# Palm-sized robot pet in a carry tub

**Who and why**
- Children from six years who want a pet that fits in a pocket and reacts to them. Parents buy it as a small gift.
- It is a toy animal with ears, a tail and a lit face. It runs about on a table and travels in its own open tub.

**What it does**
- Drives forward and back, and spins on the spot either way, at 120 mm/s or more on a hard, level surface.
- Wakes and answers when patted on the head, clapped at or called. It makes sounds.
- Shows moods by light in two colours.

**Targets**
- 200,000 sets a year, at a factory cost of US$6 or less.
- Pet: at most 70 mm long and 45 mm wide.
- Pet in tub: at most 120 x 65 x 50 mm and 70 g.
- 30 minutes of play per charge, at the 3.7 V of a single lithium cell.
- Can be switched off for travel.

**What it must withstand**
- 70 N from a thumb on the head, and a 70 N pull on the tail or an ear.
- Falls from a table, 800 mm.
- Dry indoor use only.

**What it must fit**
- A standard USB-C charging lead (receptacle mouth 8.34 x 2.56 mm).
- The tub holds the pet upright without jamming it. It must be ready for a hinged, latched lid, which a later project will add.

**Rules**
- EN 71-1 and EN IEC 62115. A child must not reach the cell without a tool.

**Who makes it**
- We are a toy maker with a toolroom, moulding, printing, decorating, sewing and assembly lines. Outside suppliers do circuit assembly, stamping, die casting, turning, wire work, rubber, foam, packaging and stock electrical parts.

The designer's answer:

## What the brief comes down to

Three things compete for a body under 45 mm wide: a drive that reverses each side, a cell for half an hour, and a face with depth behind it. I take an egg 40 mm wide and 55.5 mm long. It splits at its widest height, 17 mm, so that both shells leave their moulds.

The load cases are:

- **Thumb on the head, 70 N.** It acts 10.8 mm ahead of the axle, and the front support is 18.5 mm ahead. That support takes 70 x 10.8 / 18.5 = 41 N and the wheels take 29 N.
- **Pull on tail or ear, 70 N.** I don't rely on cement alone, so each gets a screw.
- **Fall, 800 mm.** The pet is estimated at 34 g; at a cautious 40 g it lands with 0.04 x 9.81 x 0.8 = 0.31 J.
- **A hand scrubbing a wheel.** I allow 28 mN m, which is 4 N at the tread.

## Getting two drives between two wheels

| Choice | Taken | Alternative | Why it loses |
|---|---|---|---|
| Steering | Two reversible motors | One motor with a swinging gear that frees one wheel in reverse | It cannot run straight back or spin both ways |
| Motors | 6 x 12 mm coreless, own gear train | Two stock gearmotors, about 24 mm long and 10 g each | 48 mm end to end in a 45 mm body; heavier, and too dear for a US$6 set |
| Motor direction | Lengthwise, with a crown gear | Crosswise, end to end | 2 x 15.1 mm with shafts; the tyres leave 24 mm, and only 29 mm in a 45 mm body |
| Third support | A smooth skid | A second pair of wheels | Four fixed tyres scrub when the pet spins |
| Face | Eight LEDs behind shaped windows | A small display | It is flat behind a curved face, and costs more |

The wheels are 14 mm across on a 27 mm track. The motor runs at 20,000 rpm, so three stages of 3:1 would give over 500 mm/s, too fast for timed moves on a table. Four stages give 81:1 and 181 mm/s.

On a low cell at 3.3 V, 60 mA through 21.8 ohm of winding and bridge leaves 2.0 V of the motor's 2.6 V, so the pet still makes about 139 mm/s.

Torque is ample. About 74% of a 40 g pet rests on the wheels, 0.145 N each, so a tyre slips near 0.145 x 7 x 0.8 = 0.8 mN m. A stalled motor gives 0.21 x 81 x 0.6 = 10 mN m.

The gears are module 0.3, with 8 and 24 teeth. Their four cross shafts stand on the corners of a 4.85 mm square, so two identical compound spurs serve each side. Three 1 mm steel pins run through the frame and carry both trains. The 2 mm axles run in the covers, and thin to 1.5 mm inside to pass the other gears. The output gear is 2.4 mm wide against 1.2 mm for the spurs, because it takes the scrubbing hand: an estimated 46 MPa in its teeth, still to be tested.

## A lit face under a curved skin

A clear dome continues the egg's skin. Behind it sits a blue-grey mask with two eye and two cheek windows, then milky light guides that fill the windows. A white block gives each LED its own chamber: three blue for each eye and one pink for each cheek. The dome's brim lies behind both shells, so it cannot come out forwards.

## Patting the head, pulling the ears

The button stands on a tactile switch that makes at 0.4 mm and bottoms at 1.0 mm. A bracket stops the button at 0.7 mm, so a hard press goes into the shell and not the board. The bracket hangs on the ears' two screws, guides the button's stem and locks the face in place.

An ear's screw boss is 3.4 mm across; at 70 N the section round the thread carries about 10 MPa. The tail's 3.6 mm spigot carries about 9 MPa. The 1.2 mm floor under the tail's screw head carries a shear stress of 70 / (π x 3.2 x 1.2) = 6 MPa.

## Cell, boards and wires

The 150 mAh pouch cell lies between foam pads on the gearbox roof, in a 27.6 x 21.2 mm pocket. The main board covers it. The charging socket and power slide share a board in the rump. The speaker sits under three slots in the crown, and the microphone over a hole under the chin.

Leads end in keyed plugs on the main board. The motors' plug has four ways and the port's has five, so they cannot be swapped. Two 43 mm ribbons serve the face and speaker; 39 mm reaches while the head stands on its face over the base's nose.

## A tub that cannot wedge the pet

Two curved walls flank the pet with about 0.9 mm a side. A low fence stops its chin after 3.3 mm, before the walls would pinch its flanks at 6 mm. One end has a window for the lid's hinge, the other a ledge for its catch.

## Materials and processes

At 200,000 a year every plastic piece is injection moulded.

| Pieces | Material | Process | What it asks of the shape |
|---|---|---|---|
| Tub, shells, ears, tail, button, mask, chamber block, hubs | ABS | Moulded | Draft; slides for the tub's window, paws, face opening and tail |
| Dome, light guides | PC | Moulded; dome polished | Dome's gate hidden under the chin |
| Frame, covers, output gears, bracket | Acetal | Moulded | Close bore positions in frame and covers |
| Pinions, crowns, spurs | PA6 | Moulded, pin gates | Flared roots; nylon fills the thin walls under them |
| Tyres | TPE | Moulded | Groove stripped off the core |
| Axles, gear pins | Stainless 304 | Cut and headed wire, knurled | Pointed ends |
| Pads, cushions | Foam | Die cut | Flat outlines |
| Boards | FR4 | Etched, reflowed | Main board notched round the shell's bosses |

Motors, cell, speaker, microphone, switches, connectors and screws are bought. All 19 screws are one size, 1.7 x 6 mm.

## Closing the head over the base

1. Press the pins through the frame, load both gear trains and motors, and close the covers. Press on the wheels.
2. Fit the microphone, port board and gearbox in the base, then cell and main board.
3. Build the head crown down: ears, tail, face, button and speaker, locked by the bracket.
4. Stand the head on its face over the base's nose, plug in the leads, swing it over and drive four screws from below.

The same four screws open it for service.

## Check against the brief

- **Volume:** every plastic piece suits it; mould cavities are still to be set.
- **Cost:** not costed, so US$6 isn't shown; bought parts, mouldings and assembly must be priced before release. Served by the moulded gear train, LEDs instead of a display, and one screw size.
- **Size:** met. Pet 62 x 40 mm, limit 70 x 45; set 108 x 58 x 43 mm, limit 120 x 65 x 50.
- **Mass:** met, estimated at 57 g, and 62 g by the heavier piece estimates, against 70 g.
- **Movement and speed:** met; both ways on each wheel, 139 mm/s at 3.3 V, where 120 is asked.
- **Play time:** met; 150 mAh / 0.2 A = 45 minutes at 3.7 V, for the 30 needed.
- **Switching off:** met by the slide in the belly, which parts the cell from motors, controller, sound and lights.
- **Pat, clap, voice, sound and moods:** the parts are there; hearing range and evenness of light are to be tested.
- **Thumb, 70 N:** to be tested, and the weakest point. A 7.6 mm button would leave a shell band only 2.1 mm wide between button and dome, estimated to bear 65 to 85 N for long, so 70 N would have no sure margin. The button is therefore 6.6 mm across and the band 2.6 mm wide. If its strength grows with its width, the low estimate becomes 65 x 2.6 / 2.1 = 80 N. That leaves a smaller spot to pat. A head that cracks there can leave sharp edges, so this test comes before release.
- **Pulls, 70 N:** low direct stress; to be tested.
- **Falls:** to be tested. A rail under each cover takes a blow on a wheel.
- **USB-C:** met; the mouth is the standard 8.34 x 2.56 mm and nearly flush with the rump.
- **Tub:** side room and forward stop met. Only the tyres' grip keeps the pet from sliding back. At 0.8 it gives way at a tilt of 39° at the latest (tan 39° = 0.8), so the tub needs a rear stop, which isn't in the model yet. Carrying is then to be tested; lid fit too, when the lid exists.
- **Rules:** the cell is behind screws; the standards' tests are to be done.

Also open: there is no slip clutch, so the teeth take a scrubbing hand. If they fail their test, they must be widened or a clutch added.

Trade-offs I accept: moves are timed, with no encoder or table-edge sensor. Belly clearance is 1.5 mm, and 0.5 mm under the rear pads, which suits hard floors and not carpet. The slots are open, so the toy must stay dry.

design.py (build123d, millimetres) builds the pieces and their assembly, and ends with product, the parts list, where each made piece names the folder of its shop programs. Its other words: bodies: what moves as one, the first standing still; joins: how the copies of a body hold; joints: a tree, each at 0 in the pose drawn; after: joints that move first; holds_by: the pair that keeps a setting, or hand, or load; loose: taken away before the rest moves; stops: copies that meet at the end of a range; couples: gears, screws, belts and cables; followers: pushed along until they touch; cables: drawn only; order: each copy with the way it comes from, and how far; show: about six seconds of the product at work; yearly: how many are made in a year; spec: the ratings, loads, sizes and flows of such a product; turn: leaves its place by turning; drives: what moves each axis; tolerances: datums, sizes and fits that matter, by piece. Part 1 of 2:

FILE: design.py
"""A two-wheeled toy robot pet with a lit face, standing in its carry tub.

The pet's own frame has its origin on the ground under the widest section, the nose toward -y and the pet's left toward +x.
The face's pieces are built on the plane of the dome's rim, with z out of the face, and the tail on the axis of its screw."""

import functools
from math import acos, cos, hypot, pi, radians, sin, sqrt, tan

from build123d import *


DRAFT, BOSS_DRAFT, SHUT_OFF = 0.6, 1.2, 3

# Tub
TUB_L, TUB_W, TUB_H, TUB_R, TUB_WALL = 107, 58, 33, 22, 1.5
TUB_BAND, TUB_BAND_WALL, TUB_STEP_Z, TUB_TUCK = 8.5, 1.3, 26, 0.8
TUB_TAPER, TUB_FOOT_R = 6, 9
TUB_ROOT_R, CRADLE_ROOT_Y = TUB_WALL / 2, range(-25, 6, 3)  # the round where fence and cradle walls meet the floor, and its sections
TUB_RIB, TUB_RIB_Y, TUB_RIB_X, TUB_RIB_R = 1.1, 27, 23.8, 0.8
WINDOW_W, WINDOW_H, WINDOW_RIB_X, END_RIB_Y = 12.4, 4.4, 7.1, 49
CATCH_W, CATCH_OUT, CATCH_H, CATCH_RIB_X = 13, 1, 1.8, 3.8
CRADLE_X, CRADLE_R, CRADLE_H, CRADLE_Y, CRADLE_BLEND = 21.5, 55, 21.5, -6, 6
CRADLE_SIDE = [(-24, 0), (-23.9, 4), (-17, CRADLE_H), (-2, CRADLE_H), (3, 4), (3.1, 0)]
CRADLE_TIE_Y = -3.2
FENCE_Y, FENCE_W, FENCE_R, FENCE_H = -32, 37, 85, 9  # stops the chin after 3.3 mm; the cradle walls would pinch the flanks only after 6
PET_Y = -4

# Body: an egg whose plan and crown are superellipses
HALF_W, NOSE, RUMP, CROWN = 20, 26.5, 29, 38
PLAN_FULL, CROWN_FULL = 2.45, 2.4
SEAM, BELLY, SOLE = 17, 1.5, 0.6  # seam height, ground clearance and the flat share of the belly
WALL, LIP, TONGUE, LIP_H, LIP_PLAY, LIP_FRONT, LIP_BACK = 1.4, 0.7, 0.55, 0.6, 0.1, -15, 24
SLOT_L, SLOT_W, SLOT_PITCH, SLOT_Y = 6, 1.2, 3, 8.6
BUTTON_D, BUTTON_Y, BUTTON_PLAY = 6.6, -5.8, 0.2  # small enough to leave 2.6 mm of shell between its hole and the dome
BUTTON_SEAT, BUTTON_FLANGE_D, BUTTON_FLAT, BUTTON_KEY, BUTTON_STEM_D, BUTTON_TRAVEL = 35.2, 8.6, 2.8, 1.2, 2.2, 0.7
BUTTON_FLOAT = 0.4  # the flange lies this far under its collar, so that no sum of tolerances holds the switch down
BUTTON_LOW = BUTTON_SEAT - BUTTON_FLOAT - 1
EAR_PLAN = [(4.8, -6.2), (5.9, -3), (9.8, -0.7), (14.7, -1.6), (17.7, -5.8), (17, -10.8),  # from the root round the back to the tip
            (14.3, -14.1), (11.8, -13.7), (10.3, -11.9), (9, -10.2), (7.7, -8.9), (6, -8.2)]  # and back along the front
EAR_MIDDLE, EAR_LIFT, EAR_RISE = (12, -6.2), 1.3, 3.8
EAR_WALL, EAR_BOSS_D, EAR_SEAT_D, EAR_PEG_D, EAR_PLAY = 1.5, 3.4, 5.5, 1.6, 0.15
EAR_SCREW, EAR_SEAT_Z, EAR_PEG, EAR_PEG_Z = (9.8, -4.9), 32.4, (14.5, -5.9), 29.5
TAIL_Z, TAIL_ROOT_Y, TAIL_BEND_R, TAIL_START, TAIL_SWEEP, TAIL_D = 23.5, 26.6, 12, 16, 52, 5.6
TAIL_BEND_AT = (TAIL_ROOT_Y - TAIL_BEND_R * sin(radians(TAIL_START)), TAIL_Z - 0.5 + TAIL_BEND_R * cos(radians(TAIL_START)))
TAIL_SPIGOT_D, TAIL_SPIGOT_L, TAIL_FLAT, TAIL_PLAY, TAIL_BOSS_D, TAIL_FLOOR, TAIL_CORE = 3.6, 2, 1.5, 0.15, 5.8, 1.2, 3.6
TAIL_GATE, GATE_ROOM_D, GATE_ROOM = 1.25, 1.2, 0.5  # a dimple in the socket's floor takes the vestige of the tail's gate
TAIL = Plane((0, 28.1, 24.1), x_dir=(1, 0, 0), z_dir=(0, 1, 0))  # where the axis of its screw leaves the skin
BRACKET_X, BRACKET_L, BRACKET_WALL, BRACKET_RIB, BRACKET_RIB_H = 11.8, 6.8, 1.2, 1.4, 2
BRACKET_Z, BRACKET_FRONT = EAR_SEAT_Z - BRACKET_WALL, EAR_SCREW[1] - BRACKET_L / 2
STOP_X, STEM_GUIDE_D, STEM_PLAY, FINGER_X, FINGER_W, FINGER_H = 6.6, 4.3, 0.1, 10.5, 1, 3
GUARD_X, GUARD_Y, GUARD_Z, GUARD = 11.1, (0, 15.5), 26.2, 1
TOES, TOE_Z, TOE_W, TOE_H, TOE_ROOT_Y = [(8.8, -23), (12.3, -21.8)], 4.4, 5.4, 4, -9
SKID_Y, SKID_D, HEEL, HEEL_LIFT = -13.5, 5, (6.5, 13), 0.5

# Face
FACE_Y, FACE_Z, FACE_TILT, FACE_W, FACE_H, FACE_LAND = -17, 23.1, 20, 33.6, 29, 0.6
FACE = Plane((0, FACE_Y, FACE_Z), x_dir=(1, 0, 0), z_dir=(0, -cos(radians(FACE_TILT)), sin(radians(FACE_TILT))))
SHELL_FRONT = -19.3
EYE_PLAN = [(3.7, -0.8), (3.6, 1.6), (4.3, 4), (6.5, 5.5), (10, 5.3), (12.4, 3.2), (13.4, 0.4), (12.3, -1.7), (8.4, -1.7), (4.8, -1.7)]
PUPIL = [(-0.9, 6.6), (-0.7, 4.6), (-0.9, 3.1), (-2.3, 2.3), (-3, 1.4), (-1.7, 0.6), (0.3, 0.7), (1.6, 2.1), (1.6, 3.8), (0.8, 5.4), (0.9, 6.6), (0, 7.2)]
PUPIL_X = (8.5, -7.4)
CHEEK_PLAN = [(3.7, -4.5), (4.7, -3.3), (8.2, -2.8), (11.6, -3.2), (12.7, -4.5), (11.8, -5.9), (8.5, -5.9), (4.8, -5.7)]
DOME_WALL, DOME_PLAY, DOME_BRIM, DOME_BACK = 1.1, 0.1, 0.8, -2.8
MASK_OUT, MASK_IN, MASK_EDGE, MASK_BACK = 1.3, 2.3, 2, -1.2  # two depths under the skin, the inset from the rim and the height of the back edge
MASK_FLAT, MASK_LAND, MASK_LAND_W = 0.4, 1, 8  # a flat at the top of the mask's rim, on a blunt land, keeps the gate's vestige off the dome
GUIDE_IN, GUIDE_W, GUIDE_PLAY = 3.35, 27.2, 0.1
EYE_BAND, CHEEK_BAND = (-2.3, 6.3), (-6.8, -2.4)
PLATE, PLATE_TOP, WELL_WALL = 1, 10.6, 1.2
WELLS = [(5.4, 3.9, 3.8, 3.6), (10.1, 3.9, 3.4, 3.6), (7.65, -0.4, 8.3, 2.6), (7.65, -4.5, 8.3, 3.2)]  # middle and size of each LED's chamber
FACE_SCREWS = [(0, 6.8), (0, -9.6)]
FACE_BOARD_W, FACE_BOARD_V, FACE_BOARD_R = 24, (-12, 9.3), 3
RIBBON_AT, RIBBON_PITCH = (6.3, 7.8), 1.3

# Fastenings
SCREW_D, SCREW_L, PILOT_D, CLEAR_D, HEAD_ROOM_D, BOSS_D = 1.7, 6, 1.35, 1.9, 3.6, 3.6
WELL_D = HEAD_ROOM_D + 1.9
SHELL_SCREWS = [(side * x, y) for x, y in ((14.8, -5.9), (11.3, 19.5)) for side in (1, -1)]
SHELL_SCREW_Z = SEAM - WALL

# Drive: 81 to 1 in four stages of module 0.3, on the corners of a square.
# Gears, frame and covers are precision mouldings
# Contact ratio: 1.28 in every stage, and 1.2 at the end of the bores' play.
# The last stage is twice as wide and all roots are flared: 18 MPa at stall, 46 MPa when a hand scrubs the tyre at 28 mN m
MODULE, PINION_TEETH, WHEEL_TEETH, SHIFT, PINION_TIP_R, WHEEL_TIP_R, CENTRES = 0.3, 8, 24, 0.35, 1.6, 3.85, 4.85
BORE_ZONE, COVER_PIN_PLAY = 0.09, 0.08  # the pins' bores in frame and covers lie in a zone this wide, and the covers' have this much room
PRESSURE, PINION_FLARE, WHEEL_FLARE, TOOTH_LEAD = radians(20), 0.04, 0.07, 0.2
STAGE = WHEEL_TEETH / PINION_TEETH
TYRE_D, TYRE_W, TRACK, HUB_D, HUB_RIDGE, HUB_BOSS_D = 14, 3, 27, 10.4, 0.5, 4.2
AXLE_Y, AXLE_Z, AXLE_D, AXLE_L, AXLE_X, AXLE_BOSS_D = 5, TYRE_D / 2, 2, 14.5, 0.45, 4
JOURNAL_D, JOURNAL_L, AXLE_POINT = 1.5, 6.9, 0.25  # the inner end is thin enough to pass the other gears
AXLE_AT, SLOW_AT = (AXLE_Y, AXLE_Z), (AXLE_Y + CENTRES, AXLE_Z)
FAST_AT, CROWN_AT = (AXLE_Y + CENTRES, AXLE_Z + CENTRES), (AXLE_Y, AXLE_Z + CENTRES)
PIN_D, PIN_L, PIN_BOSS_D, PIN_PLAY, PIN_PRESS, PIN_POINT = 1, 23, 3.3, 0.05, 0.03, 0.2  # each pin is pressed through the frame and serves both trains
PIN_KNURL_L = 3.2  # a knurl in the pin's middle, 1.1 over its crests, holds it in the frame
RUN, END_PLAY, PRESS, LIGHT_PRESS, TYRE_GRIP = 0.1, 0.15, 0.02, 0.01, 0.2  # both press fits are on knurls; the tyre is stretched 4%
GEAR_FACE, SPUR_L, OUTPUT_FACE, PINION_L = 1.2, 4.1, 2.4, 1.7
CROWN_R, CROWN_DISC, CROWN_TOOTH, CROWN_FACE, CROWN_L = 3.92, 0.8, 0.7, 0.47, 3.55
CROWN_DEPTH, CROWN_BACKLASH, CROWN_PLAY = 2 * MODULE, 0.06, 0.02  # the mesh is this deep when its force seats the crown on the boss
MOTOR_D, MOTOR_L, MOTOR_SHAFT_D, MOTOR_SHAFT_L, CRADLE_D, CRADLE_L = 6, 12, 0.8, 3.1, 6.05, 12.25
MOTOR_X, MOTOR_Y, MOTOR_Z = 4.8, AXLE_Y - 5.6, CROWN_AT[1]  # middle of the can's front face
CROWN_SEAT = MOTOR_X - PINION_TIP_R + CROWN_DEPTH - CROWN_TOOTH - CROWN_DISC
CROWN_X, FAST_X, SLOW_X, OUTPUT_X = CROWN_SEAT + CROWN_PLAY, 4.25, 5.9, 7.55  # neighbouring wheels lie more than both their end plays apart
BOX_WALL, BOX_WEB, BOX_X, BOX_BOTTOM, BOX_ROOF, BOX_BACK = 1, 1.2, 10.6, 4.4, 17.1, 14.8
BOX_ROOT_R = BOX_WALL / 2  # in the corners between the frame's walls
POCKET_FRONT, POCKET_BACK, POCKET_BACK_H, SHELF_X = -10.6, 17, 20, 8.4  # 27.6 x 21.2 between the covers
CRADLE_RIBS, CRADLE_LOW = (-3.2, POCKET_FRONT - BOX_WALL / 2), 7.8
BOX_SCREWS, BOX_SCREW_Z = [(0, -2), (0, 14)], 3.2
DOWELS, DOWEL_D, DOWEL_L, RAIL_X, RAIL_Y = [(0, -9.4), (0, 8)], 1.6, 1.8, (10.35, 12), (-10.5, 12.6)
COVER_SCREW_AT, COVER_SCREW_X, REAR_SCREW_AT, COVER_BOTTOM, COVER_HORN = (-7, 6.7), BOX_X - 0.5, (14.5, 15.4), 3.9, 27
COVER_PEGS, COVER_PEG_D, COVER_PEG_L, PEG_PLAY = [(-11.3, 6), (14.9, 9.4)], 1.4, 2.5, 0.12
PEG_BOSS_D, PEG_SLOT = COVER_PEG_D + 1.7, 0.3  # the gear pins place each cover; its far peg only keeps it from swinging, in a slot this much longer than wide

# Electrics
BOARD = 0.8
CELL_W, CELL_L, CELL_H, FOAM = 20.5, 25, 4.2, 1  # the pouch at its largest
CELL_TAB_W, CELL_TAB_L, CELL_TAB_H, CELL_PLAY = 17, 2, 3.6, 0.3  # its protection board, folded and taped on the tab end
PAD_W, PAD_L, PAD_R = 18, CELL_L - 2, 2
CUSHION_W, CUSHION_H, CUSHION, CUSHION_R, CUSHION_SEAT = 6, 4, 3, 0.8, 0.6
FACE_CUSHION_AT, HORN_PLAY = (5.5, -3.5), 0.3
CELL_Y = POCKET_FRONT + CELL_PLAY + CELL_L / 2
MAIN_Z, MAIN_SCREWS = 23, [(side * (BOX_X + BOX_WALL + BOSS_D / 2), AXLE_Y) for side in (1, -1)]
MAIN_PLAN = [(10.1, -10.9), (10.1, -8.4), (11.3, -8.4), (11.3, -3.2), (15.6, -3.2), (15.6, 14.8), (8.8, 14.8), (8.8, 18.6)]
SOCKET_PITCH, SOCKET_ENDS, SOCKET_W, SOCKET_H, SOCKET_FLOOR, MATED_H, PLUG_GRIP = 0.8, 3, 2, 1.75, 0.5, 2.2, 0.04  # JST SUR, top entry
SOCKETS = {"microphone": (7.6, -6.5, 90, 2), "motors": (-7.6, -6.5, -90, 4), "left face": (7.4, -0.3, 180, 6), "right face": (-7.4, -0.3, 180, 6),
           "cell": (-4.6, 16.2, 180, 3), "port": (4.6, 16.2, 180, 5)}  # x, y, turn and ways
PORT_FIRST_WAY = 2  # the port's plug has a fifth, empty way, so that it and the motors' plug cannot be swapped
TACT_W, TACT_H, TACT_TOP, TACT_STEM_D, TACT_TRAVEL = 6, 3.2, 5, 3, 1
MIC_D, MIC_H, MIC_Y, MIC_Z, MIC_PORT_D = 4, 1.5, -17.6, 4.2, 2
SPEAKER_D, SPEAKER_H, SPEAKER_TOP = 15, 4, 33.6
USB_W, USB_L, USB_H, USB_MOUTH_Y = 8.94, 6.8, 3.2, 28.7  # USB Type-C receptacle, mouth 8.34 x 2.56
PORT_W, PORT_H = 9.4, 3.6
PORT_Z, PORT_SCREWS = SEAM - PORT_H - BOARD, [(7, 23), (-7, 23)]
PORT_PLAN = [(8.2, 17.2), (8.2, 20.6), (9.1, 21.5), (9.1, 24.6), (4.9, 27.5)]
PORT_PADS = [(6.8, 18.5), (5.2, 18.5), (-5.2, 18.5), (-6.8, 18.5)]
SWITCH_Y, SWITCH_L, SWITCH_W, SWITCH_H, KNOB, KNOB_L, KNOB_TRAVEL = 19, 8.6, 3.7, 3.5, 1.5, 8, 2
WIRE_D, WIRE_BEND, RIBBON_RUN_Z, RIBBON_LOOP_Y = 0.4, 1.3, 28.3, 13.6  # 32 AWG

FAR = 60
UP = (Align.CENTER, Align.CENTER, Align.MIN)


def loop(points):
    """A smooth closed curve through the points."""
    return Wire([Edge.make_spline([Vector(*p) for p in points], periodic=True, parameters=list(range(len(points) + 1)))])


def full(a, b, power):
    return (abs(a) ** power + abs(b) ** power) ** (1 / power)


def both_sides(half):
    """A whole outline from the points of its left half."""
    return [*half, *((-x, y) for x, y in reversed(half))]


def post(x, y, z0, z1, d, taper=DRAFT):
    """A round boss or core pin, d across at z0, that narrows toward z1 by its draft."""
    foot, high = Plane((x, y, z0), z_dir=(0, 0, 1 if z1 > z0 else -1)), abs(z1 - z0)
    return Solid.make_cone(d / 2, d / 2 - high * tan(radians(taper)), high, foot) if taper else Solid.make_cylinder(d / 2, high, foot)


def bore(x, y, z0, z1, d, lead=0.3, taper=0):
    """A cored hole from its mouth at z0 to z1, with a lead-in."""
    return post(x, y, z0, z1, d, taper).fuse(post(x, y, z0, z0 + (lead if z1 > z0 else -lead), d + 1.5 * lead, 45))


def cross_bore(at, x0, x1, d, lead=0.3):
    """The same along x, at (y, z)."""
    return bore(*at, x0, x1, d, lead).moved(Plane.YZ.location)


def stud(at, x0, x1, d, taper=DRAFT):
    """A boss along x, at (y, z)."""
    return post(*at, x0, x1, d, taper).moved(Plane.YZ.location)


def brick(x0, x1, y0, y1, z0, z1):
    return Solid.make_box(x1 - x0, y1 - y0, z1 - z0, Plane((x0, y0, z0)))


def wall(x0, x1, y0, y1, z0, z1, taper=DRAFT):
    """A wall or rib on the outline at z0, drafted toward z1."""
    lean = abs(z1 - z0) * tan(radians(taper))
    return Solid.make_loft([Wire.make_polygon([(x0 + k, y0 + k, z), (x1 - k, y0 + k, z), (x1 - k, y1 - k, z), (x0 + k, y1 - k, z)]) for z, k in ((z0, 0), (z1, lean))], ruled=True)


def cross_wall(y0, y1, z0, z1, x0, x1):
    """The same, drafted along x."""
    return wall(y0, y1, z0, z1, x0, x1).moved(Plane.YZ.location)


def prism(wire, z0, z1):
    return Solid.extrude(Face(wire).moved(Pos(0, 0, z0)), (0, 0, z1 - z0))


def plan(inset=0.0, size=1.0, z=0.0):
    """The body's outline seen from above, inset under the skin and scaled."""
    points = []
    for k in range(24):
        across, along = sin(k * pi / 12), cos(k * pi / 12)
        r = size / full(across, along, PLAN_FULL)
        points.append((r * across * (HALF_W - inset), r * along * ((RUMP if along > 0 else NOSE) - inset), z))
    return loop(points)


@functools.cache
def skin(inset=0.0):
    """The whole egg, or what lies deeper than inset under its skin."""
    sole = SOLE * HALF_W / (HALF_W - inset)
    below = [(sole + (1 - sole) * sin(radians(a)), SEAM - (SEAM - BELLY - inset) * cos(radians(a))) for a in (0, 12, 26, 42, 58, 74)]
    rays = [(cos(radians(a)), sin(radians(a))) for a in (0, 12, 24, 36, 48, 59, 70, 80, 87)]
    above = [(c / full(c, s, CROWN_FULL), SEAM + (CROWN - SEAM - inset) * s / full(c, s, CROWN_FULL)) for c, s in rays]
    return Solid.make_loft([plan(inset, size, z) for size, z in below + above])


def spread(x, y, inset):
    return full(x / (HALF_W - inset), y / ((RUMP if y > 0 else NOSE) - inset), PLAN_FULL)


def roof(x, y, inset=0.0):
    """Height of the skin over (x, y)."""
    return SEAM + (CROWN - SEAM - inset) * (1 - spread(x, y, inset) ** CROWN_FULL) ** (1 / CROWN_FULL)


def in_body(p):
    if p.Z > SEAM:
        return full(spread(p.X, p.Y, 0), (p.Z - SEAM) / (CROWN - SEAM), CROWN_FULL) < 1
    return hypot(max(spread(p.X, p.Y, 0) - SOLE, 0) / (1 - SOLE), (SEAM - p.Z) / (SEAM - BELLY)) < 1


def oval_points(inset):
    return [((FACE_W / 2 - inset) * sin(k * pi / 10), (FACE_H / 2 - inset) * cos(k * pi / 10)) for k in range(20)]


def rim_height(x, y):
    """How far the skin stands out of the face's plane at (x, y)."""
    low, high = -8, 16
    while high - low > 1e-4:
        z = (low + high) / 2
        low, high = (z, high) if in_body(FACE.from_local_coords((x, y, z))) else (low, z)
    return low


def oval(inset, z=0.0):
    """The face's outline, inset from the rim."""
    return loop([(x, y, z) for x, y in oval_points(inset)])


def face_skin(inset):
    return skin(inset).moved(FACE.location.inverse())


def face_layer(outer, inner):
    """What lies between two depths under the skin."""
    return face_skin(outer) - face_skin(inner)


@functools.cache
def face_opening():
    """What the shells give up to the face: the seat of the dome's skirt, and a narrow land round it."""
    heights = [rim_height(x, y) for x, y in oval_points(0)]
    on_rim = lambda inset: [FACE.from_local_coords((x, y, z)) for (x, y), z in zip(oval_points(inset), heights)]
    land = [loop(on_rim(FACE_LAND)), loop(on_rim(-0.6)), loop([(p.X, -FAR, p.Z) for p in on_rim(-1.5)])]
    return Solid.make_loft([oval(FACE_LAND, DOME_BACK).moved(FACE.location), *land], ruled=True)


def slide_relief():
    # Below its widest, the opening in the upper shell runs out straight to the front, and its corners at the seam are blunt
    inner_edge = Face(loop([(x, y, DOME_BACK - 0.3 - y / 4) for x, y in oval_points(FACE_LAND - 0.02)])).moved(FACE.location)
    return (Solid.extrude(inner_edge, (0, -FAR, 0)) + brick(-FAR, FAR, -FAR, SHELL_FRONT, 0, FAR)) & brick(-FAR, FAR, -FAR, FAR, SEAM - 1, FACE_Z + 1)


def tub_outline(inset, z):
    with BuildSketch(Plane.XY.offset(z)) as outline:
        RectangleRounded(TUB_W - 2 * inset, TUB_L - 2 * inset, TUB_R - inset)
    return outline.sketch


@functools.cache
def tub_bowl(inset):
    """The tub below its step, or what lies deeper than inset under its outside."""
    with BuildPart() as bowl:
        extrude(tub_outline(TUB_TUCK + inset, TUB_STEP_Z), amount=inset - TUB_STEP_Z, taper=TUB_TAPER)
        fillet(bowl.faces().sort_by(Axis.Z)[0].edges(), TUB_FOOT_R - inset)
    return bowl.part


def bowed_wall(radius, height):
    """A ring of the tub's rib thickness, drafted on both faces."""
    lean, half = height * tan(radians(DRAFT)), TUB_RIB / 2
    section = Wire.make_polygon([(radius - half - lean, 0, 0), (radius + half + lean, 0, 0), (radius + half, 0, height), (radius - half, 0, height)])
    return Solid.revolve(Face(section), 360, Axis.Z)


def cradle_root(y, sunk=0.02):
    """A section at y through the rounds on both sides of the cradle wall's foot, where the floor curves up."""
    r, floor_r, taper = TUB_ROOT_R, TUB_FOOT_R - TUB_WALL, radians(TUB_TAPER)
    flat = TUB_W / 2 - TUB_TUCK - TUB_WALL - (TUB_STEP_Z - TUB_FOOT_R) * tan(taper) - floor_r / cos(taper)
    half, arcs, feet = TUB_RIB / 2 + (CRADLE_H - TUB_WALL) * tan(radians(DRAFT)), [], []
    for side in (-1, 1):
        x = CRADLE_X - CRADLE_R + sqrt((CRADLE_R + side * half) ** 2 - (y - CRADLE_Y) ** 2) + side * (r - sunk)
        out = max(x - flat, 0)
        drop = sqrt((floor_r - r + sunk) ** 2 - out ** 2)
        centre, to_wall, to_floor = Vector(x, y, TUB_FOOT_R - drop), Vector(-side, 0, 0), Vector(out, 0, -drop).normalized()
        arcs.append(Edge.make_three_point_arc(*(centre + way.normalized() * r for way in (to_wall, to_wall + to_floor, to_floor))))
        feet.append(centre + to_floor * (r + TUB_WALL / 3))
    under = Wire.make_polygon([arcs[0] @ 1, *feet, arcs[1] @ 1], close=False)
    return Wire([arcs[0], *under.edges(), arcs[1], Edge.make_line(arcs[1] @ 0, arcs[0] @ 0)])


def make_tub():
    lean = 2 * TUB_STEP_Z * tan(radians(DRAFT))
    half, rib_top = (TUB_RIB + lean) / 2, TUB_STEP_Z - 0.2
    roots = Solid.make_loft([cradle_root(y) for y in CRADLE_ROOT_Y])
    with BuildPart() as cradle:
        with BuildSketch(Plane.YZ) as side:
            Polygon(*CRADLE_SIDE[::-1], align=None)
            fillet(side.vertices().group_by(Axis.Y)[-1].sort_by(Axis.X)[0], CRADLE_BLEND)
        extrude(amount=TUB_W / 2)
        add(bowed_wall(CRADLE_R, CRADLE_H + 1).moved(Pos(CRADLE_X - CRADLE_R, CRADLE_Y)) + roots, mode=Mode.INTERSECT)
    with BuildPart() as fence:
        add(bowed_wall(FENCE_R, FENCE_H).moved(Pos(0, FENCE_Y + FENCE_R)))
        add(wall(-FENCE_W / 2, FENCE_W / 2, FENCE_Y - 5, FENCE_Y + 5, -1, FENCE_H + 1), mode=Mode.INTERSECT)
    with BuildPart() as room:
        # The bowl's hollow, less the fence and the round at its foot
        add(tub_bowl(TUB_WALL))
        add(fence.part, mode=Mode.SUBTRACT)
        fillet(new_edges(tub_bowl(TUB_WALL), fence.part, combined=room.part), TUB_ROOT_R)
    with BuildPart() as ribs:
        # Ribs and cradle walls, trimmed inside the wall
        add(cradle.part)
        add(wall(CRADLE_X - 0.3, TUB_W / 2, CRADLE_TIE_Y - half, CRADLE_TIE_Y + half, 0, CRADLE_H))
        for y in (-TUB_RIB_Y, TUB_RIB_Y):
            rib = wall(TUB_RIB_X - lean / 2, TUB_W / 2, y - half, y + half, 0, rib_top)
            add(rib.fillet(TUB_RIB_R, [rib.edges().group_by(Axis.Z)[-1].sort_by(Axis.X)[0]]))
        add(wall(WINDOW_RIB_X - half, WINDOW_RIB_X + half, END_RIB_Y - lean / 2, TUB_L / 2, 0, rib_top))
        add(wall(CATCH_RIB_X - half, CATCH_RIB_X + half, -TUB_L / 2, -END_RIB_Y + lean / 2, 0, rib_top))
        mirror(about=Plane.YZ)
        add(tub_bowl(TUB_WALL / 2), mode=Mode.INTERSECT)
    with BuildPart() as tub:
        # Bowl and stepped rim
        add(tub_bowl(0))
        extrude(tub_outline(0, TUB_H), amount=-TUB_BAND, taper=1)
        extrude(tub_outline(TUB_BAND_WALL, TUB_H), amount=TUB_STEP_Z - TUB_H, taper=1, mode=Mode.SUBTRACT)
        add(room.part, mode=Mode.SUBTRACT)
        fillet(tub.faces().sort_by(Axis.Z)[-1].edges(), 0.3)
        add(ribs.part)
        # The lid's catch ledge and hinge window
        with BuildSketch(Plane.XY.offset(TUB_H - 0.6)):
            with Locations((0, -TUB_L / 2 - CATCH_OUT + 1)):
                RectangleRounded(CATCH_W, 2, 0.8)
        extrude(amount=-CATCH_H, taper=1)
        add(tub_window(), mode=Mode.SUBTRACT)
    return tub.part


def tub_window():
    with BuildPart() as window:
        with BuildSketch(Plane.XZ.offset(-TUB_L / 2 + TUB_TUCK + TUB_WALL - 0.5)):
            with Locations((0, TUB_STEP_Z + 0.2 + WINDOW_H / 2)):
                RectangleRounded(WINDOW_W, WINDOW_H, 0.8)
        extrude(amount=-FAR)
    return window.part


def sound_slots():
    with BuildPart() as slots:
        for k in (-1, 0, 1):
            y = SLOT_Y + k * SLOT_PITCH
            with BuildSketch(Plane.XY.offset(roof(0, y) + 0.4)):
                with Locations((0, y)):
                    SlotOverall(SLOT_L + 0.2, SLOT_W + 0.2)
            extrude(amount=-2.4, taper=6)
    return slots.part


def tail_spigot(play, end):
    """The tail's spigot, with a flat that keeps the tail upright, or with play its socket."""
    shank = post(0, 0, -TAIL_SPIGOT_L, end, TAIL_SPIGOT_D + play, -DRAFT)
    return shank & brick(-FAR, FAR, -TAIL_FLAT - play / 2, FAR, -FAR, FAR)


def tail_hole():
    dimple = post(0, TAIL_GATE, -TAIL_SPIGOT_L - GATE_ROOM, 0, GATE_ROOM_D, 0)
    return tail_spigot(TAIL_PLAY, 20).fuse(post(0, 0, -TAIL_SPIGOT_L - TAIL_FLOOR, 0, CLEAR_D, 0), dimple).moved(TAIL.location)


def tail_boss():
    """A seat square to the tail's screw, carried up to the roof so that it leaves the core."""
    r, seat = TAIL_BOSS_D / 2, -TAIL_SPIGOT_L - TAIL_FLOOR
    with BuildPart() as boss:
        with BuildSketch(Plane.XY.offset(seat)):
            with BuildLine():
                arc = CenterArc((0, 0), r, 2, 176)
                Polyline(arc @ 1, (-r - 0.3, -3 * r), (r + 0.3, -3 * r), arc @ 0)
            make_face()
        extrude(amount=-seat + 1)
    return boss.part.moved(TAIL.location)


def ear_holes(more=0.0):
    """For each ear, the hole that its boss passes and the blind one that its peg stands in."""
    return [post(side * x, y, z, CROWN + 1, d + EAR_PLAY + more, -DRAFT) for side in (1, -1) for (x, y), z, d in ((EAR_SCREW, EAR_SEAT_Z, EAR_BOSS_D), (EAR_PEG, EAR_PEG_Z - 0.4, EAR_PEG_D))]


def make_upper_shell():
    hole = BUTTON_D + 2 * BUTTON_PLAY
    with BuildPart() as fittings:
        # Screw bosses, the seats round the ears' bosses and the tail's seat
        add([post(x, y, SEAM, CROWN, BOSS_D, -BOSS_DRAFT) for x, y in SHELL_SCREWS])
        add([post(side * EAR_SCREW[0], EAR_SCREW[1], EAR_SEAT_Z, CROWN, EAR_SEAT_D, -BOSS_DRAFT) for side in (1, -1)])
        add(tail_boss())
        # Guards that keep the ribbons' loops from the seam and the bosses
        add([wall(side * GUARD_X - GUARD / 2, side * GUARD_X + GUARD / 2, *GUARD_Y, GUARD_Z, CROWN, -DRAFT) for side in (1, -1)])
        # The button's collar, open toward the dome and slotted for the key
        add(post(0, BUTTON_Y, BUTTON_SEAT, CROWN, BUTTON_FLANGE_D + 0.4, 0) & brick(-FAR, FAR, BUTTON_Y - BUTTON_FLAT, FAR, 0, FAR))
        # The speaker's ring and seat
        add(post(0, SLOT_Y, SPEAKER_TOP - 2, CROWN, SPEAKER_D + 2.4, -BOSS_DRAFT))
        add(post(0, SLOT_Y, SPEAKER_TOP - 2, SPEAKER_TOP, SPEAKER_D + 0.35), mode=Mode.SUBTRACT)
        add(post(0, SLOT_Y, SPEAKER_TOP - 1, CROWN, SPEAKER_D - 1.2, BOSS_DRAFT), mode=Mode.SUBTRACT)
        add(brick(-BUTTON_KEY / 2 - BUTTON_PLAY, BUTTON_KEY / 2 + BUTTON_PLAY, BUTTON_Y, BUTTON_Y + BUTTON_FLANGE_D / 2 + 0.4, BUTTON_SEAT, CROWN), mode=Mode.SUBTRACT)
        add(skin(WALL / 2), mode=Mode.INTERSECT)
    with BuildPart() as shell:
        add(skin())
        add(skin(WALL), mode=Mode.SUBTRACT)
        add(brick(-FAR, FAR, -FAR, FAR, -1, SEAM), mode=Mode.SUBTRACT)
        add(prism(plan(LIP), SEAM - 1, SEAM + LIP_H + LIP_PLAY) & brick(-FAR, FAR, LIP_FRONT - 2 * LIP_PLAY, FAR, 0, FAR), mode=Mode.SUBTRACT)
        add(fittings.part)
        add(face_opening(), mode=Mode.SUBTRACT)
        add(slide_relief(), mode=Mode.SUBTRACT)
        add(post(0, BUTTON_Y, BUTTON_SEAT - 1, FAR, hole, 0), mode=Mode.SUBTRACT)
        add(sound_slots(), mode=Mode.SUBTRACT)
        add(tail_hole(), mode=Mode.SUBTRACT)
        add(ear_holes(), mode=Mode.SUBTRACT)
        add([bore(x, y, SEAM, SHELL_SCREW_Z + SCREW_L + 0.8, PILOT_D + 0.05, taper=1) for x, y in SHELL_SCREWS], mode=Mode.SUBTRACT)
    return shell.part


def toe(x, tip):
    """A round-ended, flattened toe that swells a little toward the belly."""
    r, length = TOE_W / 2, TOE_ROOT_Y - tip
    with BuildPart() as part:
        with BuildSketch():
            with BuildLine():
                nose = CenterArc((0, r), r, -90, 89)
                Polyline(nose @ 1, (r + length * tan(radians(1)), length), (0, length), (0, 0))
            make_face()
        revolve(axis=Axis.Y)
    return part.part.transform_geometry(Matrix([[1, 0, 0, x], [0, 1, 0, tip], [0, 0, TOE_H / TOE_W, TOE_Z], [0, 0, 0, 1]]))


def skid(x, y, low):
    """A round pad under the belly, down to the height low."""
    high = BELLY - low
    radius = (SKID_D ** 2 / 4 + high ** 2) / (2 * high)
    return Solid.make_sphere(radius, Plane((x, y, low + radius))) & brick(-FAR, FAR, -FAR, FAR, -1, BELLY + WALL / 2)


def screw_wells():
    """The counterbores and clearance holes of the screws that go in from below."""
    places = [(x, y, SHELL_SCREW_Z) for x, y in SHELL_SCREWS] + [(x, y, BOX_SCREW_Z) for x, y in BOX_SCREWS]
    return [post(x, y, z, 0, HEAD_ROOM_D, -BOSS_DRAFT).fuse(post(x, y, z - 1, z + WALL + 0.01, CLEAR_D, 0)) for x, y, z in places]


def port_notch():
    return wall(-PORT_W / 2, PORT_W / 2, RUMP - 4, FAR, SEAM - PORT_H, SEAM + 2, -SHUT_OFF)


def make_base():
    with BuildPart() as fittings:
        # Screw wells, tied to the side wall
        add([post(x, y, SEAM, 0, WELL_D, -BOSS_DRAFT) for x, y in SHELL_SCREWS])
        add([wall(min(x, 2 * x), max(x, 2 * x), y - 0.5, y + 0.5, SEAM - 1, 0, -DRAFT) for x, y in SHELL_SCREWS])
        # Seats and dowel bosses for the gearbox, a rail under each of its covers, and posts for the port board
        add([post(x, y, BOX_BOTTOM, 0, WELL_D, -DRAFT) for x, y in BOX_SCREWS])
        add([post(x, y, BOX_BOTTOM - 0.1, 0, BOSS_D, -DRAFT) for x, y in DOWELS])
        add([wall(*sorted(side * x for x in RAIL_X), *RAIL_Y, COVER_BOTTOM, 0, -DRAFT) for side in (1, -1)])
        add([post(x, y, PORT_Z, 0, BOSS_D, -BOSS_DRAFT) for x, y in PORT_SCREWS])
        # The microphone's cup
        add(post(0, MIC_Y, MIC_Z + MIC_H, 0, MIC_D + 2.2, -DRAFT))
        add(skin(WALL / 2), mode=Mode.INTERSECT)
    with BuildPart() as paws:
        add([toe(side * x, tip) for x, tip in TOES for side in (1, -1)])
        add(skin(WALL / 2), mode=Mode.SUBTRACT)
    with BuildPart() as base:
        add(skin())
        add(skin(WALL), mode=Mode.SUBTRACT)
        add(brick(-FAR, FAR, -FAR, FAR, SEAM, FAR), mode=Mode.SUBTRACT)
        add((prism(plan(LIP + LIP_PLAY), SEAM, SEAM + LIP_H) - prism(plan(LIP + LIP_PLAY + TONGUE), 0, FAR)) & brick(-FAR, FAR, LIP_FRONT, LIP_BACK, 0, FAR))
        add(face_opening(), mode=Mode.SUBTRACT)
        add(fittings.part)
        add(paws.part)
        add([skid(0, SKID_Y, 0), skid(*HEEL, HEEL_LIFT), skid(-HEEL[0], HEEL[1], HEEL_LIFT)])
        add(screw_wells(), mode=Mode.SUBTRACT)
        add([bore(x, y, PORT_Z, PORT_Z + BOARD - SCREW_L - 0.6, PILOT_D) for x, y in PORT_SCREWS], mode=Mode.SUBTRACT)
        add([bore(x, y, BOX_BOTTOM - 0.1, BOX_BOTTOM - DOWEL_L - 0.2, DOWEL_D + PEG_PLAY) for x, y in DOWELS], mode=Mode.SUBTRACT)
        # The microphone's seat and its sound hole under the chin
        add([bore(0, MIC_Y, MIC_Z + MIC_H, MIC_Z, MIC_D + 0.15), post(0, MIC_Y, 0, MIC_Z, MIC_PORT_D, 0)], mode=Mode.SUBTRACT)
        # Slots for the wheels and the power slide
        with BuildSketch():
            with Locations((TRACK / 2, AXLE_Y), (-TRACK / 2, AXLE_Y)):
                RectangleRounded(TYRE_W + 1.2, TYRE_D + 0.4, 0.8)
            with Locations((0, SWITCH_Y)):
                RectangleRounded(KNOB + KNOB_TRAVEL + 0.6, KNOB + 0.6, 0.3)
        extrude(amount=AXLE_Z, mode=Mode.SUBTRACT)
        # The charging port, and the slot for its board's edge
        add(port_notch(), mode=Mode.SUBTRACT)
        with BuildSketch(Plane.XY.offset(PORT_Z)):
            Polygon(*both_sides([(x + 0.1, y + 0.1) for x, y in PORT_PLAN[-2:]]), align=None)
        extrude(amount=SEAM + 2 - PORT_Z, taper=-DRAFT, mode=Mode.SUBTRACT)
    return base.part


def ear_outline(size):
    return [(EAR_MIDDLE[0] + size * (x - EAR_MIDDLE[0]), EAR_MIDDLE[1] + size * (y - EAR_MIDDLE[1])) for x, y in EAR_PLAN]


@functools.cache
def ear_pillow():
    """The ear's whole form: a fold that curves from the crown down toward the face, widest a little above the head."""
    outline, sections = loop(EAR_PLAN).edge(), []
    for share in (0.02, 0.1, 0.2, 0.3, 0.4, 0.5, 0.6, 0.7, 0.8, 0.9, 0.98):
        edges = (outline.geom_adaptor().Value(len(EAR_PLAN) * t) for t in (share / 2, 1 - share / 2))
        back, front = (Vector(p.X(), p.Y(), roof(p.X(), p.Y(), -EAR_LIFT)) for p in edges)
        rise = Vector(0, 0, EAR_RISE * sin(share * pi) * (1.1 - 0.1 * sin(share * pi) ** 2))
        sections.append(loop([(back + front) / 2 + (back - front) / 2 * cos(k * pi / 6) - rise * sin(k * pi / 6) for k in range(4, 16)]))
    return Solid.make_loft(sections)


def ear_hollow():
    with BuildPart() as hollow:
        add(Solid.make_loft([loop([(x, y, z) for x, y in ear_outline(size)]) for z, size in ((SEAM, 0.8), (CROWN + 4, 0.7))], ruled=True))
        add(ear_pillow().moved(Pos(0, 0, -EAR_WALL)), mode=Mode.INTERSECT)
    return hollow.part


def pointed(x, y, z0, z1, d, lead=0.3, taper=-DRAFT):
    """A peg or boss that enters by its end at z0, which is chamfered."""
    way = 1 if z1 > z0 else -1
    return post(x, y, z0 + way * lead, z1, d, taper).fuse(post(x, y, z0 + way * lead, z0, d, 45))


def make_left_ear():
    with BuildPart() as ear:
        add(ear_pillow())
        add(skin(-0.02), mode=Mode.SUBTRACT)
        add(ear_hollow(), mode=Mode.SUBTRACT)
        # A boss for the screw, and a peg that keeps the ear from turning, both grown into the roof
        for (x, y), z, d in ((EAR_SCREW, EAR_SEAT_Z + 0.05, EAR_BOSS_D), (EAR_PEG, EAR_PEG_Z, EAR_PEG_D)):
            add(pointed(x, y, z, roof(x, y, -EAR_LIFT), d, 0.2))
            add(post(x, y, z + 0.2, CROWN + 4, d, -DRAFT) & ear_pillow().moved(Pos(0, 0, -EAR_WALL / 2)))
        add(bore(*EAR_SCREW, EAR_SEAT_Z + 0.05, BRACKET_Z + SCREW_L + 1.4, PILOT_D + 0.05, 0.2, 1), mode=Mode.SUBTRACT)
    return ear.part


def make_right_ear():
    return mirror(make_left_ear(), Plane.YZ)


def tail_pilot():
    return bore(0, 0, -TAIL_SPIGOT_L, TAIL_CORE, PILOT_D + 0.05, 0.2, DRAFT)


def make_tail():
    sections = []
    for share, size in ((0, 1), (0.2, 1), (0.4, 0.97), (0.58, 0.9), (0.74, 0.79), (0.86, 0.64), (0.94, 0.45), (0.985, 0.24), (1, 0.06)):
        a = radians(TAIL_START + share * TAIL_SWEEP)
        middle = (0, TAIL_BEND_AT[0] + TAIL_BEND_R * sin(a), TAIL_BEND_AT[1] - TAIL_BEND_R * cos(a))
        sections.append(Wire.make_circle(size * TAIL_D / 2, Plane(middle, x_dir=(0, -sin(a), cos(a)), z_dir=(0, cos(a), sin(a)))))
    with BuildPart() as tail:
        add((Solid.make_loft(sections) - skin(-0.02)).moved(TAIL.location.inverse()))
        # The spigot goes in from outside, and a screw holds it from inside; the pilot runs on as a core
        add(tail_spigot(0, 1.5) & post(0, 0, -TAIL_SPIGOT_L, 2, TAIL_SPIGOT_D - 0.6, -45))
        add(tail_pilot(), mode=Mode.SUBTRACT)
    return tail.part


def make_head_button():
    low = BUTTON_LOW
    with BuildPart() as hollow:
        add(post(0, BUTTON_Y, low, CROWN, BUTTON_D - 2.2))
        add(skin(1.2), mode=Mode.INTERSECT)
    with BuildPart() as button:
        add(post(0, BUTTON_Y, low, FAR, BUTTON_D, 0))
        add(skin(), mode=Mode.INTERSECT)
        # Flange, key and the stem that stands on the switch
        add(post(0, BUTTON_Y, low, BUTTON_SEAT - BUTTON_FLOAT, BUTTON_FLANGE_D, 0) & brick(-FAR, FAR, BUTTON_Y - BUTTON_FLAT, FAR, 0, FAR))
        add(brick(-BUTTON_KEY / 2, BUTTON_KEY / 2, BUTTON_Y + 3, BUTTON_Y + BUTTON_FLANGE_D / 2 - 0.1, low, BUTTON_SEAT + 0.9))
        add(hollow.part, mode=Mode.SUBTRACT)
        add(post(0, BUTTON_Y, CROWN - 1, MAIN_Z + BOARD + TACT_TOP, BUTTON_STEM_D))
        chamfer(button.faces().sort_by(Axis.Z)[0].edges(), 0.2)
    return button.part


def behind_face(z, play=HORN_PLAY):
    """The y of a point at the height z that lies play behind the face board."""
    return FACE_Y + (z - FACE_Z) * tan(radians(FACE_TILT)) + (PLATE + BOARD + play - DOME_BACK) / cos(radians(FACE_TILT))


def make_head_bracket():
    # A ribbed bridge on the ears' screws: it guides and stops the button, and locks the face in its opening
    x, y = EAR_SCREW
    low, toe_z, knee_z = BRACKET_Z - BRACKET_RIB_H, BRACKET_Z - FINGER_H, BRACKET_Z - 1
    with BuildPart() as bracket:
        with BuildSketch(Plane.XY.offset(BRACKET_Z)):
            with Locations((0, y)):
                RectangleRounded(2 * BRACKET_X, BRACKET_L, 0.8)
        extrude(amount=BRACKET_WALL)
        add([wall(-FINGER_X - FINGER_W / 2, FINGER_X + FINGER_W / 2, edge, edge + BRACKET_RIB, BRACKET_Z, low, 0) for edge in (BRACKET_FRONT, BRACKET_FRONT + BRACKET_L - BRACKET_RIB)])
        # A raised land under the button's skirt takes a hard press, and a sleeve guides its stem
        add(wall(-STOP_X, STOP_X, BRACKET_FRONT, BRACKET_FRONT + BRACKET_L, EAR_SEAT_Z, BUTTON_LOW - BUTTON_TRAVEL))
        add(post(0, BUTTON_Y, BRACKET_Z, low, STEM_GUIDE_D))
        add(bore(0, BUTTON_Y, BUTTON_LOW - BUTTON_TRAVEL, low, BUTTON_STEM_D + STEM_PLAY), mode=Mode.SUBTRACT)
        add([bore(side * x, y, BRACKET_Z, EAR_SEAT_Z, CLEAR_D, 0.2) for side in (1, -1)], mode=Mode.SUBTRACT)
        # Two fingers bear on the back of the face board
        with BuildSketch(*[Plane.YZ.offset(side * FINGER_X) for side in (1, -1)]):
            Polygon((behind_face(toe_z, 0), toe_z), (BRACKET_FRONT + BRACKET_RIB, toe_z), (BRACKET_FRONT + BRACKET_RIB, BRACKET_Z), (BRACKET_FRONT, BRACKET_Z), (behind_face(knee_z, 0), knee_z), align=None)
        extrude(amount=FINGER_W / 2, both=True)
    return bracket.part


def dome_notch():
    return brick(-5.6, 5.6, 5, FAR, DOME_BACK - 1, -1.8)


def make_face_dome():
    edge = FACE_LAND + DOME_PLAY
    with BuildPart() as brim:
        # Flares out behind both shells
        add(Solid.make_loft([oval(edge - DOME_BRIM, DOME_BACK), oval(edge - DOME_BRIM + 0.14, 10)], ruled=True))
        add(face_skin(WALL + 0.04), mode=Mode.INTERSECT)
    with BuildPart() as hollow:
        add(Solid.make_loft([oval(edge + DOME_WALL - 0.07, DOME_BACK - 1), oval(edge + DOME_WALL + 0.14, 10)], ruled=True))
        add(face_skin(DOME_WALL), mode=Mode.INTERSECT)
    with BuildPart() as dome:
        add(prism(oval(edge), DOME_BACK + 0.3, 12))
        add(face_skin(0), mode=Mode.INTERSECT)
        add(brim.part)
        add(hollow.part, mode=Mode.SUBTRACT)
        # Room for the head button
        add(dome_notch(), mode=Mode.SUBTRACT)
    return dome.part


def shrunk(points, by):
    """The face within a smooth closed curve through the points, each moved inward by that much."""
    here = [Vector(*p) for p in points]
    before, after = here[-1:] + here[:-1], here[1:] + here[:1]
    inward = Vector(0, 0, sum(p.cross(q).Z for p, q in zip(here, after))).normalized()
    return Face(loop([p + inward.cross(b - a).normalized() * by for a, p, b in zip(before, here, after)]))


def eye_windows(play=0.0):
    """Both eyes: mirrored ovals, each with the same hooked pupil left dark."""
    eyes = [shrunk([(side * x, y) for x, y in EYE_PLAN[::side]], play) - shrunk([(at + x, y) for x, y in PUPIL], -play) for side, at in zip((1, -1), PUPIL_X)]
    return [prism(eye.face().outer_wire(), DOME_BACK, 9) for eye in eyes]


def cheek_windows(play=0.0):
    return [prism(shrunk([(side * x, y) for x, y in CHEEK_PLAN[::side]], play).outer_wire(), DOME_BACK, 9) for side in (1, -1)]


def make_face_mask():
    flat = FACE_H / 2 - MASK_EDGE - MASK_FLAT
    with BuildPart() as bosses:
        # Screw bosses, and the land behind the rim's flat
        add([post(x, y, DOME_BACK, 10, BOSS_D, -DRAFT) for x, y in FACE_SCREWS])
        add(brick(-MASK_LAND_W / 2, MASK_LAND_W / 2, flat - MASK_LAND, FAR, MASK_BACK, 10))
        add(face_skin((MASK_OUT + MASK_IN) / 2), mode=Mode.INTERSECT)
    with BuildPart() as mask:
        add(face_layer(MASK_OUT, MASK_IN) & brick(-FAR, FAR, -FAR, FAR, MASK_BACK, FAR))
        add(bosses.part)
        add(prism(oval(MASK_EDGE), DOME_BACK - 1, 12) & brick(-FAR, FAR, -FAR, flat, -FAR, FAR), mode=Mode.INTERSECT)
        add(eye_windows() + cheek_windows(), mode=Mode.SUBTRACT)
        add([bore(x, y, DOME_BACK, DOME_BACK - PLATE - BOARD + SCREW_L + 0.6, PILOT_D) for x, y in FACE_SCREWS], mode=Mode.SUBTRACT)
    return mask.part


def light_guide(band, windows):
    """A curved diffuser strip behind the mask, raised into its windows."""
    with BuildPart() as strip:
        with BuildSketch(Plane.XY.offset(DOME_BACK + 0.1)):
            with Locations((0, sum(band) / 2)):
                RectangleRounded(GUIDE_W, band[1] - band[0], 2)
            with Locations(FACE_SCREWS[0]):
                Circle(BOSS_D / 2 + 0.4, mode=Mode.SUBTRACT)
            add(Face(oval(MASK_EDGE)), mode=Mode.INTERSECT)
        extrude(amount=12)
        add(face_skin(MASK_IN + 0.02), mode=Mode.INTERSECT)
    with BuildPart() as guide:
        add(windows)
        add(face_skin(MASK_OUT), mode=Mode.INTERSECT)
        add(strip.part)
        add(face_skin(GUIDE_IN), mode=Mode.SUBTRACT)
        add(brick(-FAR, FAR, -FAR, FAR, -FAR, DOME_BACK + 0.2), mode=Mode.SUBTRACT)
    return guide.part


def make_eye_light_guide():
    return light_guide(EYE_BAND, eye_windows(GUIDE_PLAY))


def make_cheek_light_guide():
    return light_guide(CHEEK_BAND, cheek_windows(GUIDE_PLAY))

def make_chamber_block():
    # White walls that give each LED a chamber of its own
    left, right = WELLS[-1][0] - WELLS[-1][2] / 2 - WELL_WALL, WELLS[-1][0] + WELLS[-1][2] / 2 + WELL_WALL
    low, high = WELLS[-1][1] - WELLS[-1][3] / 2 - WELL_WALL, WELLS[0][1] + WELLS[0][3] / 2 + WELL_WALL
    with BuildPart() as block:
        with BuildSketch(Plane.XY.offset(DOME_BACK - PLATE / 2)):
            with Locations(*[(side * (left + right) / 2, (low + high) / 2) for side in (1, -1)]):
                RectangleRounded(right - left, high - low, 1.5)
        extrude(amount=11, taper=DRAFT)
        add(face_skin(GUIDE_IN + 0.02), mode=Mode.INTERSECT)
        # Flat tops on the end walls, where the face falls away steeply
        add([brick(*sorted((side * (right - WELL_WALL - 0.3), side * FAR)), -FAR, FAR, DOME_BACK + 0.9, FAR) for side in (1, -1)], mode=Mode.SUBTRACT)
        add(prism(oval(FACE_LAND), DOME_BACK - PLATE, DOME_BACK) & brick(-FAR, FAR, -FAR, PLATE_TOP, -FAR, FAR))
        for x, y, wide, tall in WELLS:
            with BuildSketch(Plane.XY.offset(7)):
                with Locations((x, y), (-x, y)):
                    RectangleRounded(wide, tall, 0.7)
            extrude(amount=DOME_BACK - PLATE - 7, taper=DRAFT, mode=Mode.SUBTRACT)
        with BuildSketch(Plane.XY.offset(DOME_BACK)):
            with Locations(*FACE_SCREWS):
                Circle(CLEAR_D / 2)
            with Locations(RIBBON_AT, (-RIBBON_AT[0], RIBBON_AT[1])):
                SlotOverall(4 * RIBBON_PITCH + 2, 1.8)
        extrude(amount=-PLATE, mode=Mode.SUBTRACT)
    return block.part


def bare_board(outline, holes, radius):
    with BuildPart() as board:
        with BuildSketch() as sketch:
            Polygon(*outline, align=None)
            fillet(sketch.vertices(), radius)
            with Locations(*holes):
                Circle(CLEAR_D / 2, mode=Mode.SUBTRACT)
        extrude(amount=BOARD)
    return board.part


def make_face_board():
    # Carries the LEDs behind their chambers
    return bare_board(both_sides([(FACE_BOARD_W / 2, v) for v in FACE_BOARD_V]), FACE_SCREWS, FACE_BOARD_R)


def make_main_board():
    # Lies level over the cell, notched round the shell's bosses
    return bare_board(both_sides(MAIN_PLAN), MAIN_SCREWS, 0.6)


def make_port_board():
    # Lies in the rump, under the charging socket
    return bare_board(both_sides(PORT_PLAN), PORT_SCREWS, 0.8)


def half_tooth(teeth, r):
    """Half the angle that an involute tooth fills at the radius r; the pinions are shifted out and the wheels in."""
    shift, pitch = SHIFT if teeth == PINION_TEETH else -SHIFT, MODULE * teeth / 2
    involute = lambda a: tan(a) - a
    return MODULE * (pi / 2 + 2 * shift * tan(PRESSURE)) / (2 * pitch) + involute(PRESSURE) - involute(acos(min(pitch * cos(PRESSURE) / r, 1)))


def gear_outline(teeth, turn=0.0):
    """Involute teeth of 20 degrees, flared below the base circle."""
    shift, tip, flare = (SHIFT, PINION_TIP_R, PINION_FLARE) if teeth == PINION_TEETH else (-SHIFT, WHEEL_TIP_R, WHEEL_FLARE)
    pitch = MODULE * teeth / 2
    base, root = pitch * cos(PRESSURE), pitch - MODULE * (1.25 - shift)
    half = lambda r: half_tooth(teeth, r) + flare * (max(base - r, 0) / (base - root)) ** 2 / r
    point = lambda r, a: Vector(r * cos(a), r * sin(a))
    flank, edges = [root, (root + base) / 2, base, (2 * base + tip) / 3, (base + 2 * tip) / 3, tip], []
    for k in range(teeth):
        a, step = radians(turn) + 2 * pi * k / teeth, 2 * pi / teeth
        edges += [Edge.make_spline([point(r, a - half(r)) for r in flank]),
                  Edge.make_three_point_arc(point(tip, a - half(tip)), point(tip, a), point(tip, a + half(tip))),
                  Edge.make_spline([point(r, a + half(r)) for r in flank[::-1]]),
                  Edge.make_three_point_arc(point(root, a + half(root)), point(root, a + step / 2), point(root, a + step - half(root)))]
    return Face(Wire(edges))


def pinion_outline():
    return gear_outline(PINION_TEETH, 180 / PINION_TEETH)


def make_motor_pinion():
    # 8 teeth, pressed on the motor's shaft
    with BuildPart() as pinion:
        extrude(pinion_outline(), amount=PINION_L)
        add(bore(0, 0, 0, PINION_L, MOTOR_SHAFT_D - LIGHT_PRESS, 0.15), mode=Mode.SUBTRACT)
    return pinion.part


def led_in_pinion(length):
    """A pinion whose teeth are chamfered at the end that the next wheel slides over."""
    return Solid.extrude(pinion_outline(), (0, 0, length)) & post(0, 0, length, 0, 2 * (PINION_TIP_R - TOOTH_LEAD), -45)


def crown_section(r):
    """A crown tooth at the radius r: there it is a rack that rolls on the pinion at r / STAGE, with the pressure angle of that circle."""
    rolling = r / STAGE
    slope = tan(acos(MODULE * PINION_TEETH / 2 * cos(PRESSURE) / rolling))
    on_pitch = pi * r / WHEEL_TEETH - rolling * half_tooth(PINION_TEETH, rolling) - CROWN_BACKLASH / 2
    half = lambda z: on_pitch + (MOTOR_X - CROWN_SEAT - z - rolling) * slope
    return Wire.make_polygon([(r, y, z) for y, z in both_sides([(half(z), z) for z in (CROWN_DISC, CROWN_DISC + CROWN_TOOTH)])])


def make_crown_gear():
    # 24 crown teeth and a pinion of 8, free on its pin
    with BuildPart() as gear:
        Cylinder(CROWN_R, CROWN_DISC, align=UP)
        with PolarLocations(0, WHEEL_TEETH):
            add(Solid.make_loft([crown_section(CROWN_R - CROWN_FACE), crown_section(CROWN_R - 0.05)], ruled=True))
        add(led_in_pinion(CROWN_L))
        add(bore(0, 0, 0, CROWN_L, PIN_D + PIN_PLAY), mode=Mode.SUBTRACT)
    return gear.part


def make_compound_spur():
    # 24 teeth and a pinion of 8, free on its pin
    with BuildPart() as gear:
        extrude(gear_outline(WHEEL_TEETH), amount=GEAR_FACE)
        add(led_in_pinion(SPUR_L))
        add(bore(0, 0, 0, SPUR_L, PIN_D + PIN_PLAY), mode=Mode.SUBTRACT)
    return gear.part


def make_output_gear():
    # 24 teeth, pressed on the axle's knurl
    with BuildPart() as gear:
        extrude(gear_outline(WHEEL_TEETH), amount=OUTPUT_FACE)
        add(bore(0, 0, OUTPUT_FACE, 0, AXLE_D - PRESS), mode=Mode.SUBTRACT)
    return gear.part


def axle_section():
    """Radius and height, from the thin inner journal to the wheel's end."""
    thin, r = JOURNAL_D / 2, AXLE_D / 2
    return [(0, 0), (thin - AXLE_POINT, 0), (thin, AXLE_POINT), (thin, JOURNAL_L), (r, JOURNAL_L + r - thin), (r, AXLE_L - AXLE_POINT), (r - AXLE_POINT, AXLE_L), (0, AXLE_L)]


def make_axle():
    # Knurled under the output gear and the hub; it takes 420 N on the wheel before it bends
    with BuildPart() as axle:
        with BuildSketch(Plane.XZ):
            Polygon(*axle_section(), align=None)
        revolve(axis=Axis.Z)
    return axle.part


def pin_section():
    r = PIN_D / 2
    return [(0, 0), (r - PIN_POINT, 0), (r, PIN_POINT), (r, PIN_L - PIN_POINT), (r - PIN_POINT, PIN_L), (0, PIN_L)]


def make_gear_pin():
    # Pointed at both ends, and knurled where it sits in the frame
    with BuildPart() as pin:
        with BuildSketch(Plane.XZ):
            Polygon(*pin_section(), align=None)
        revolve(axis=Axis.Z)
    return pin.part


def hub_section():
    """Radius and height of the rim that the tyre grips: a plain seat with a ridge round its middle."""
    r = HUB_D / 2
    return [(r, 0), (r, 0.9), (r + HUB_RIDGE, 1.1), (r + HUB_RIDGE, TYRE_W - 1.1), (r, TYRE_W - 0.9), (r, TYRE_W)]


def make_wheel_hub():
    # Pressed on the axle's knurl
    hole, boss, rim = (AXLE_D - PRESS) / 2, HUB_BOSS_D / 2, HUB_D / 2 - 1
    with BuildPart() as hub:
        with BuildSketch(Plane.XZ):
            Polygon((hole, 0.3), (hole + 0.2, 0), (boss, 0), (boss + 0.1, 0.9), (rim - 0.1, 0.9), (rim, 0), *hub_section(),
                    (rim, TYRE_W), (rim - 0.1, TYRE_W - 0.9), (boss + 0.1, TYRE_W - 0.9), (boss, TYRE_W), (hole, TYRE_W), align=None)
        revolve(axis=Axis.Z)
    return hub.part


def make_tyre():
    # Stretched over the hub's ridge
    with BuildPart() as tyre:
        with BuildSketch(Plane.XZ) as section:
            Polygon((TYRE_D / 2, 0), (TYRE_D / 2, TYRE_W), *[(r - TYRE_GRIP, z) for r, z in hub_section()[::-1]], align=None)
            fillet(section.vertices().group_by(Axis.X)[-1], 0.6)
        revolve(axis=Axis.Z)
    return tyre.part


def half_boss(at, x0, x1, toward):
    """Half a boss, on the side away from the neighbouring gear: a thrust face for the gear on that pin."""
    with BuildPart() as boss:
        with BuildSketch(Plane.YZ.offset(x0)):
            with Locations(Location(at, toward)):
                Circle(PIN_BOSS_D / 2 - 0.05)
                Rectangle(PIN_BOSS_D, 2 * PIN_BOSS_D, align=(Align.MIN, Align.CENTER), mode=Mode.INTERSECT)
                Circle(PIN_D / 2 + 0.25, mode=Mode.SUBTRACT)
        extrude(amount=x1 - x0, taper=DRAFT)
    return boss.part


def motor_room():
    return Solid.make_cylinder(CRADLE_D / 2, CRADLE_L, Plane((MOTOR_X, MOTOR_Y, MOTOR_Z), z_dir=(0, -1, 0)))
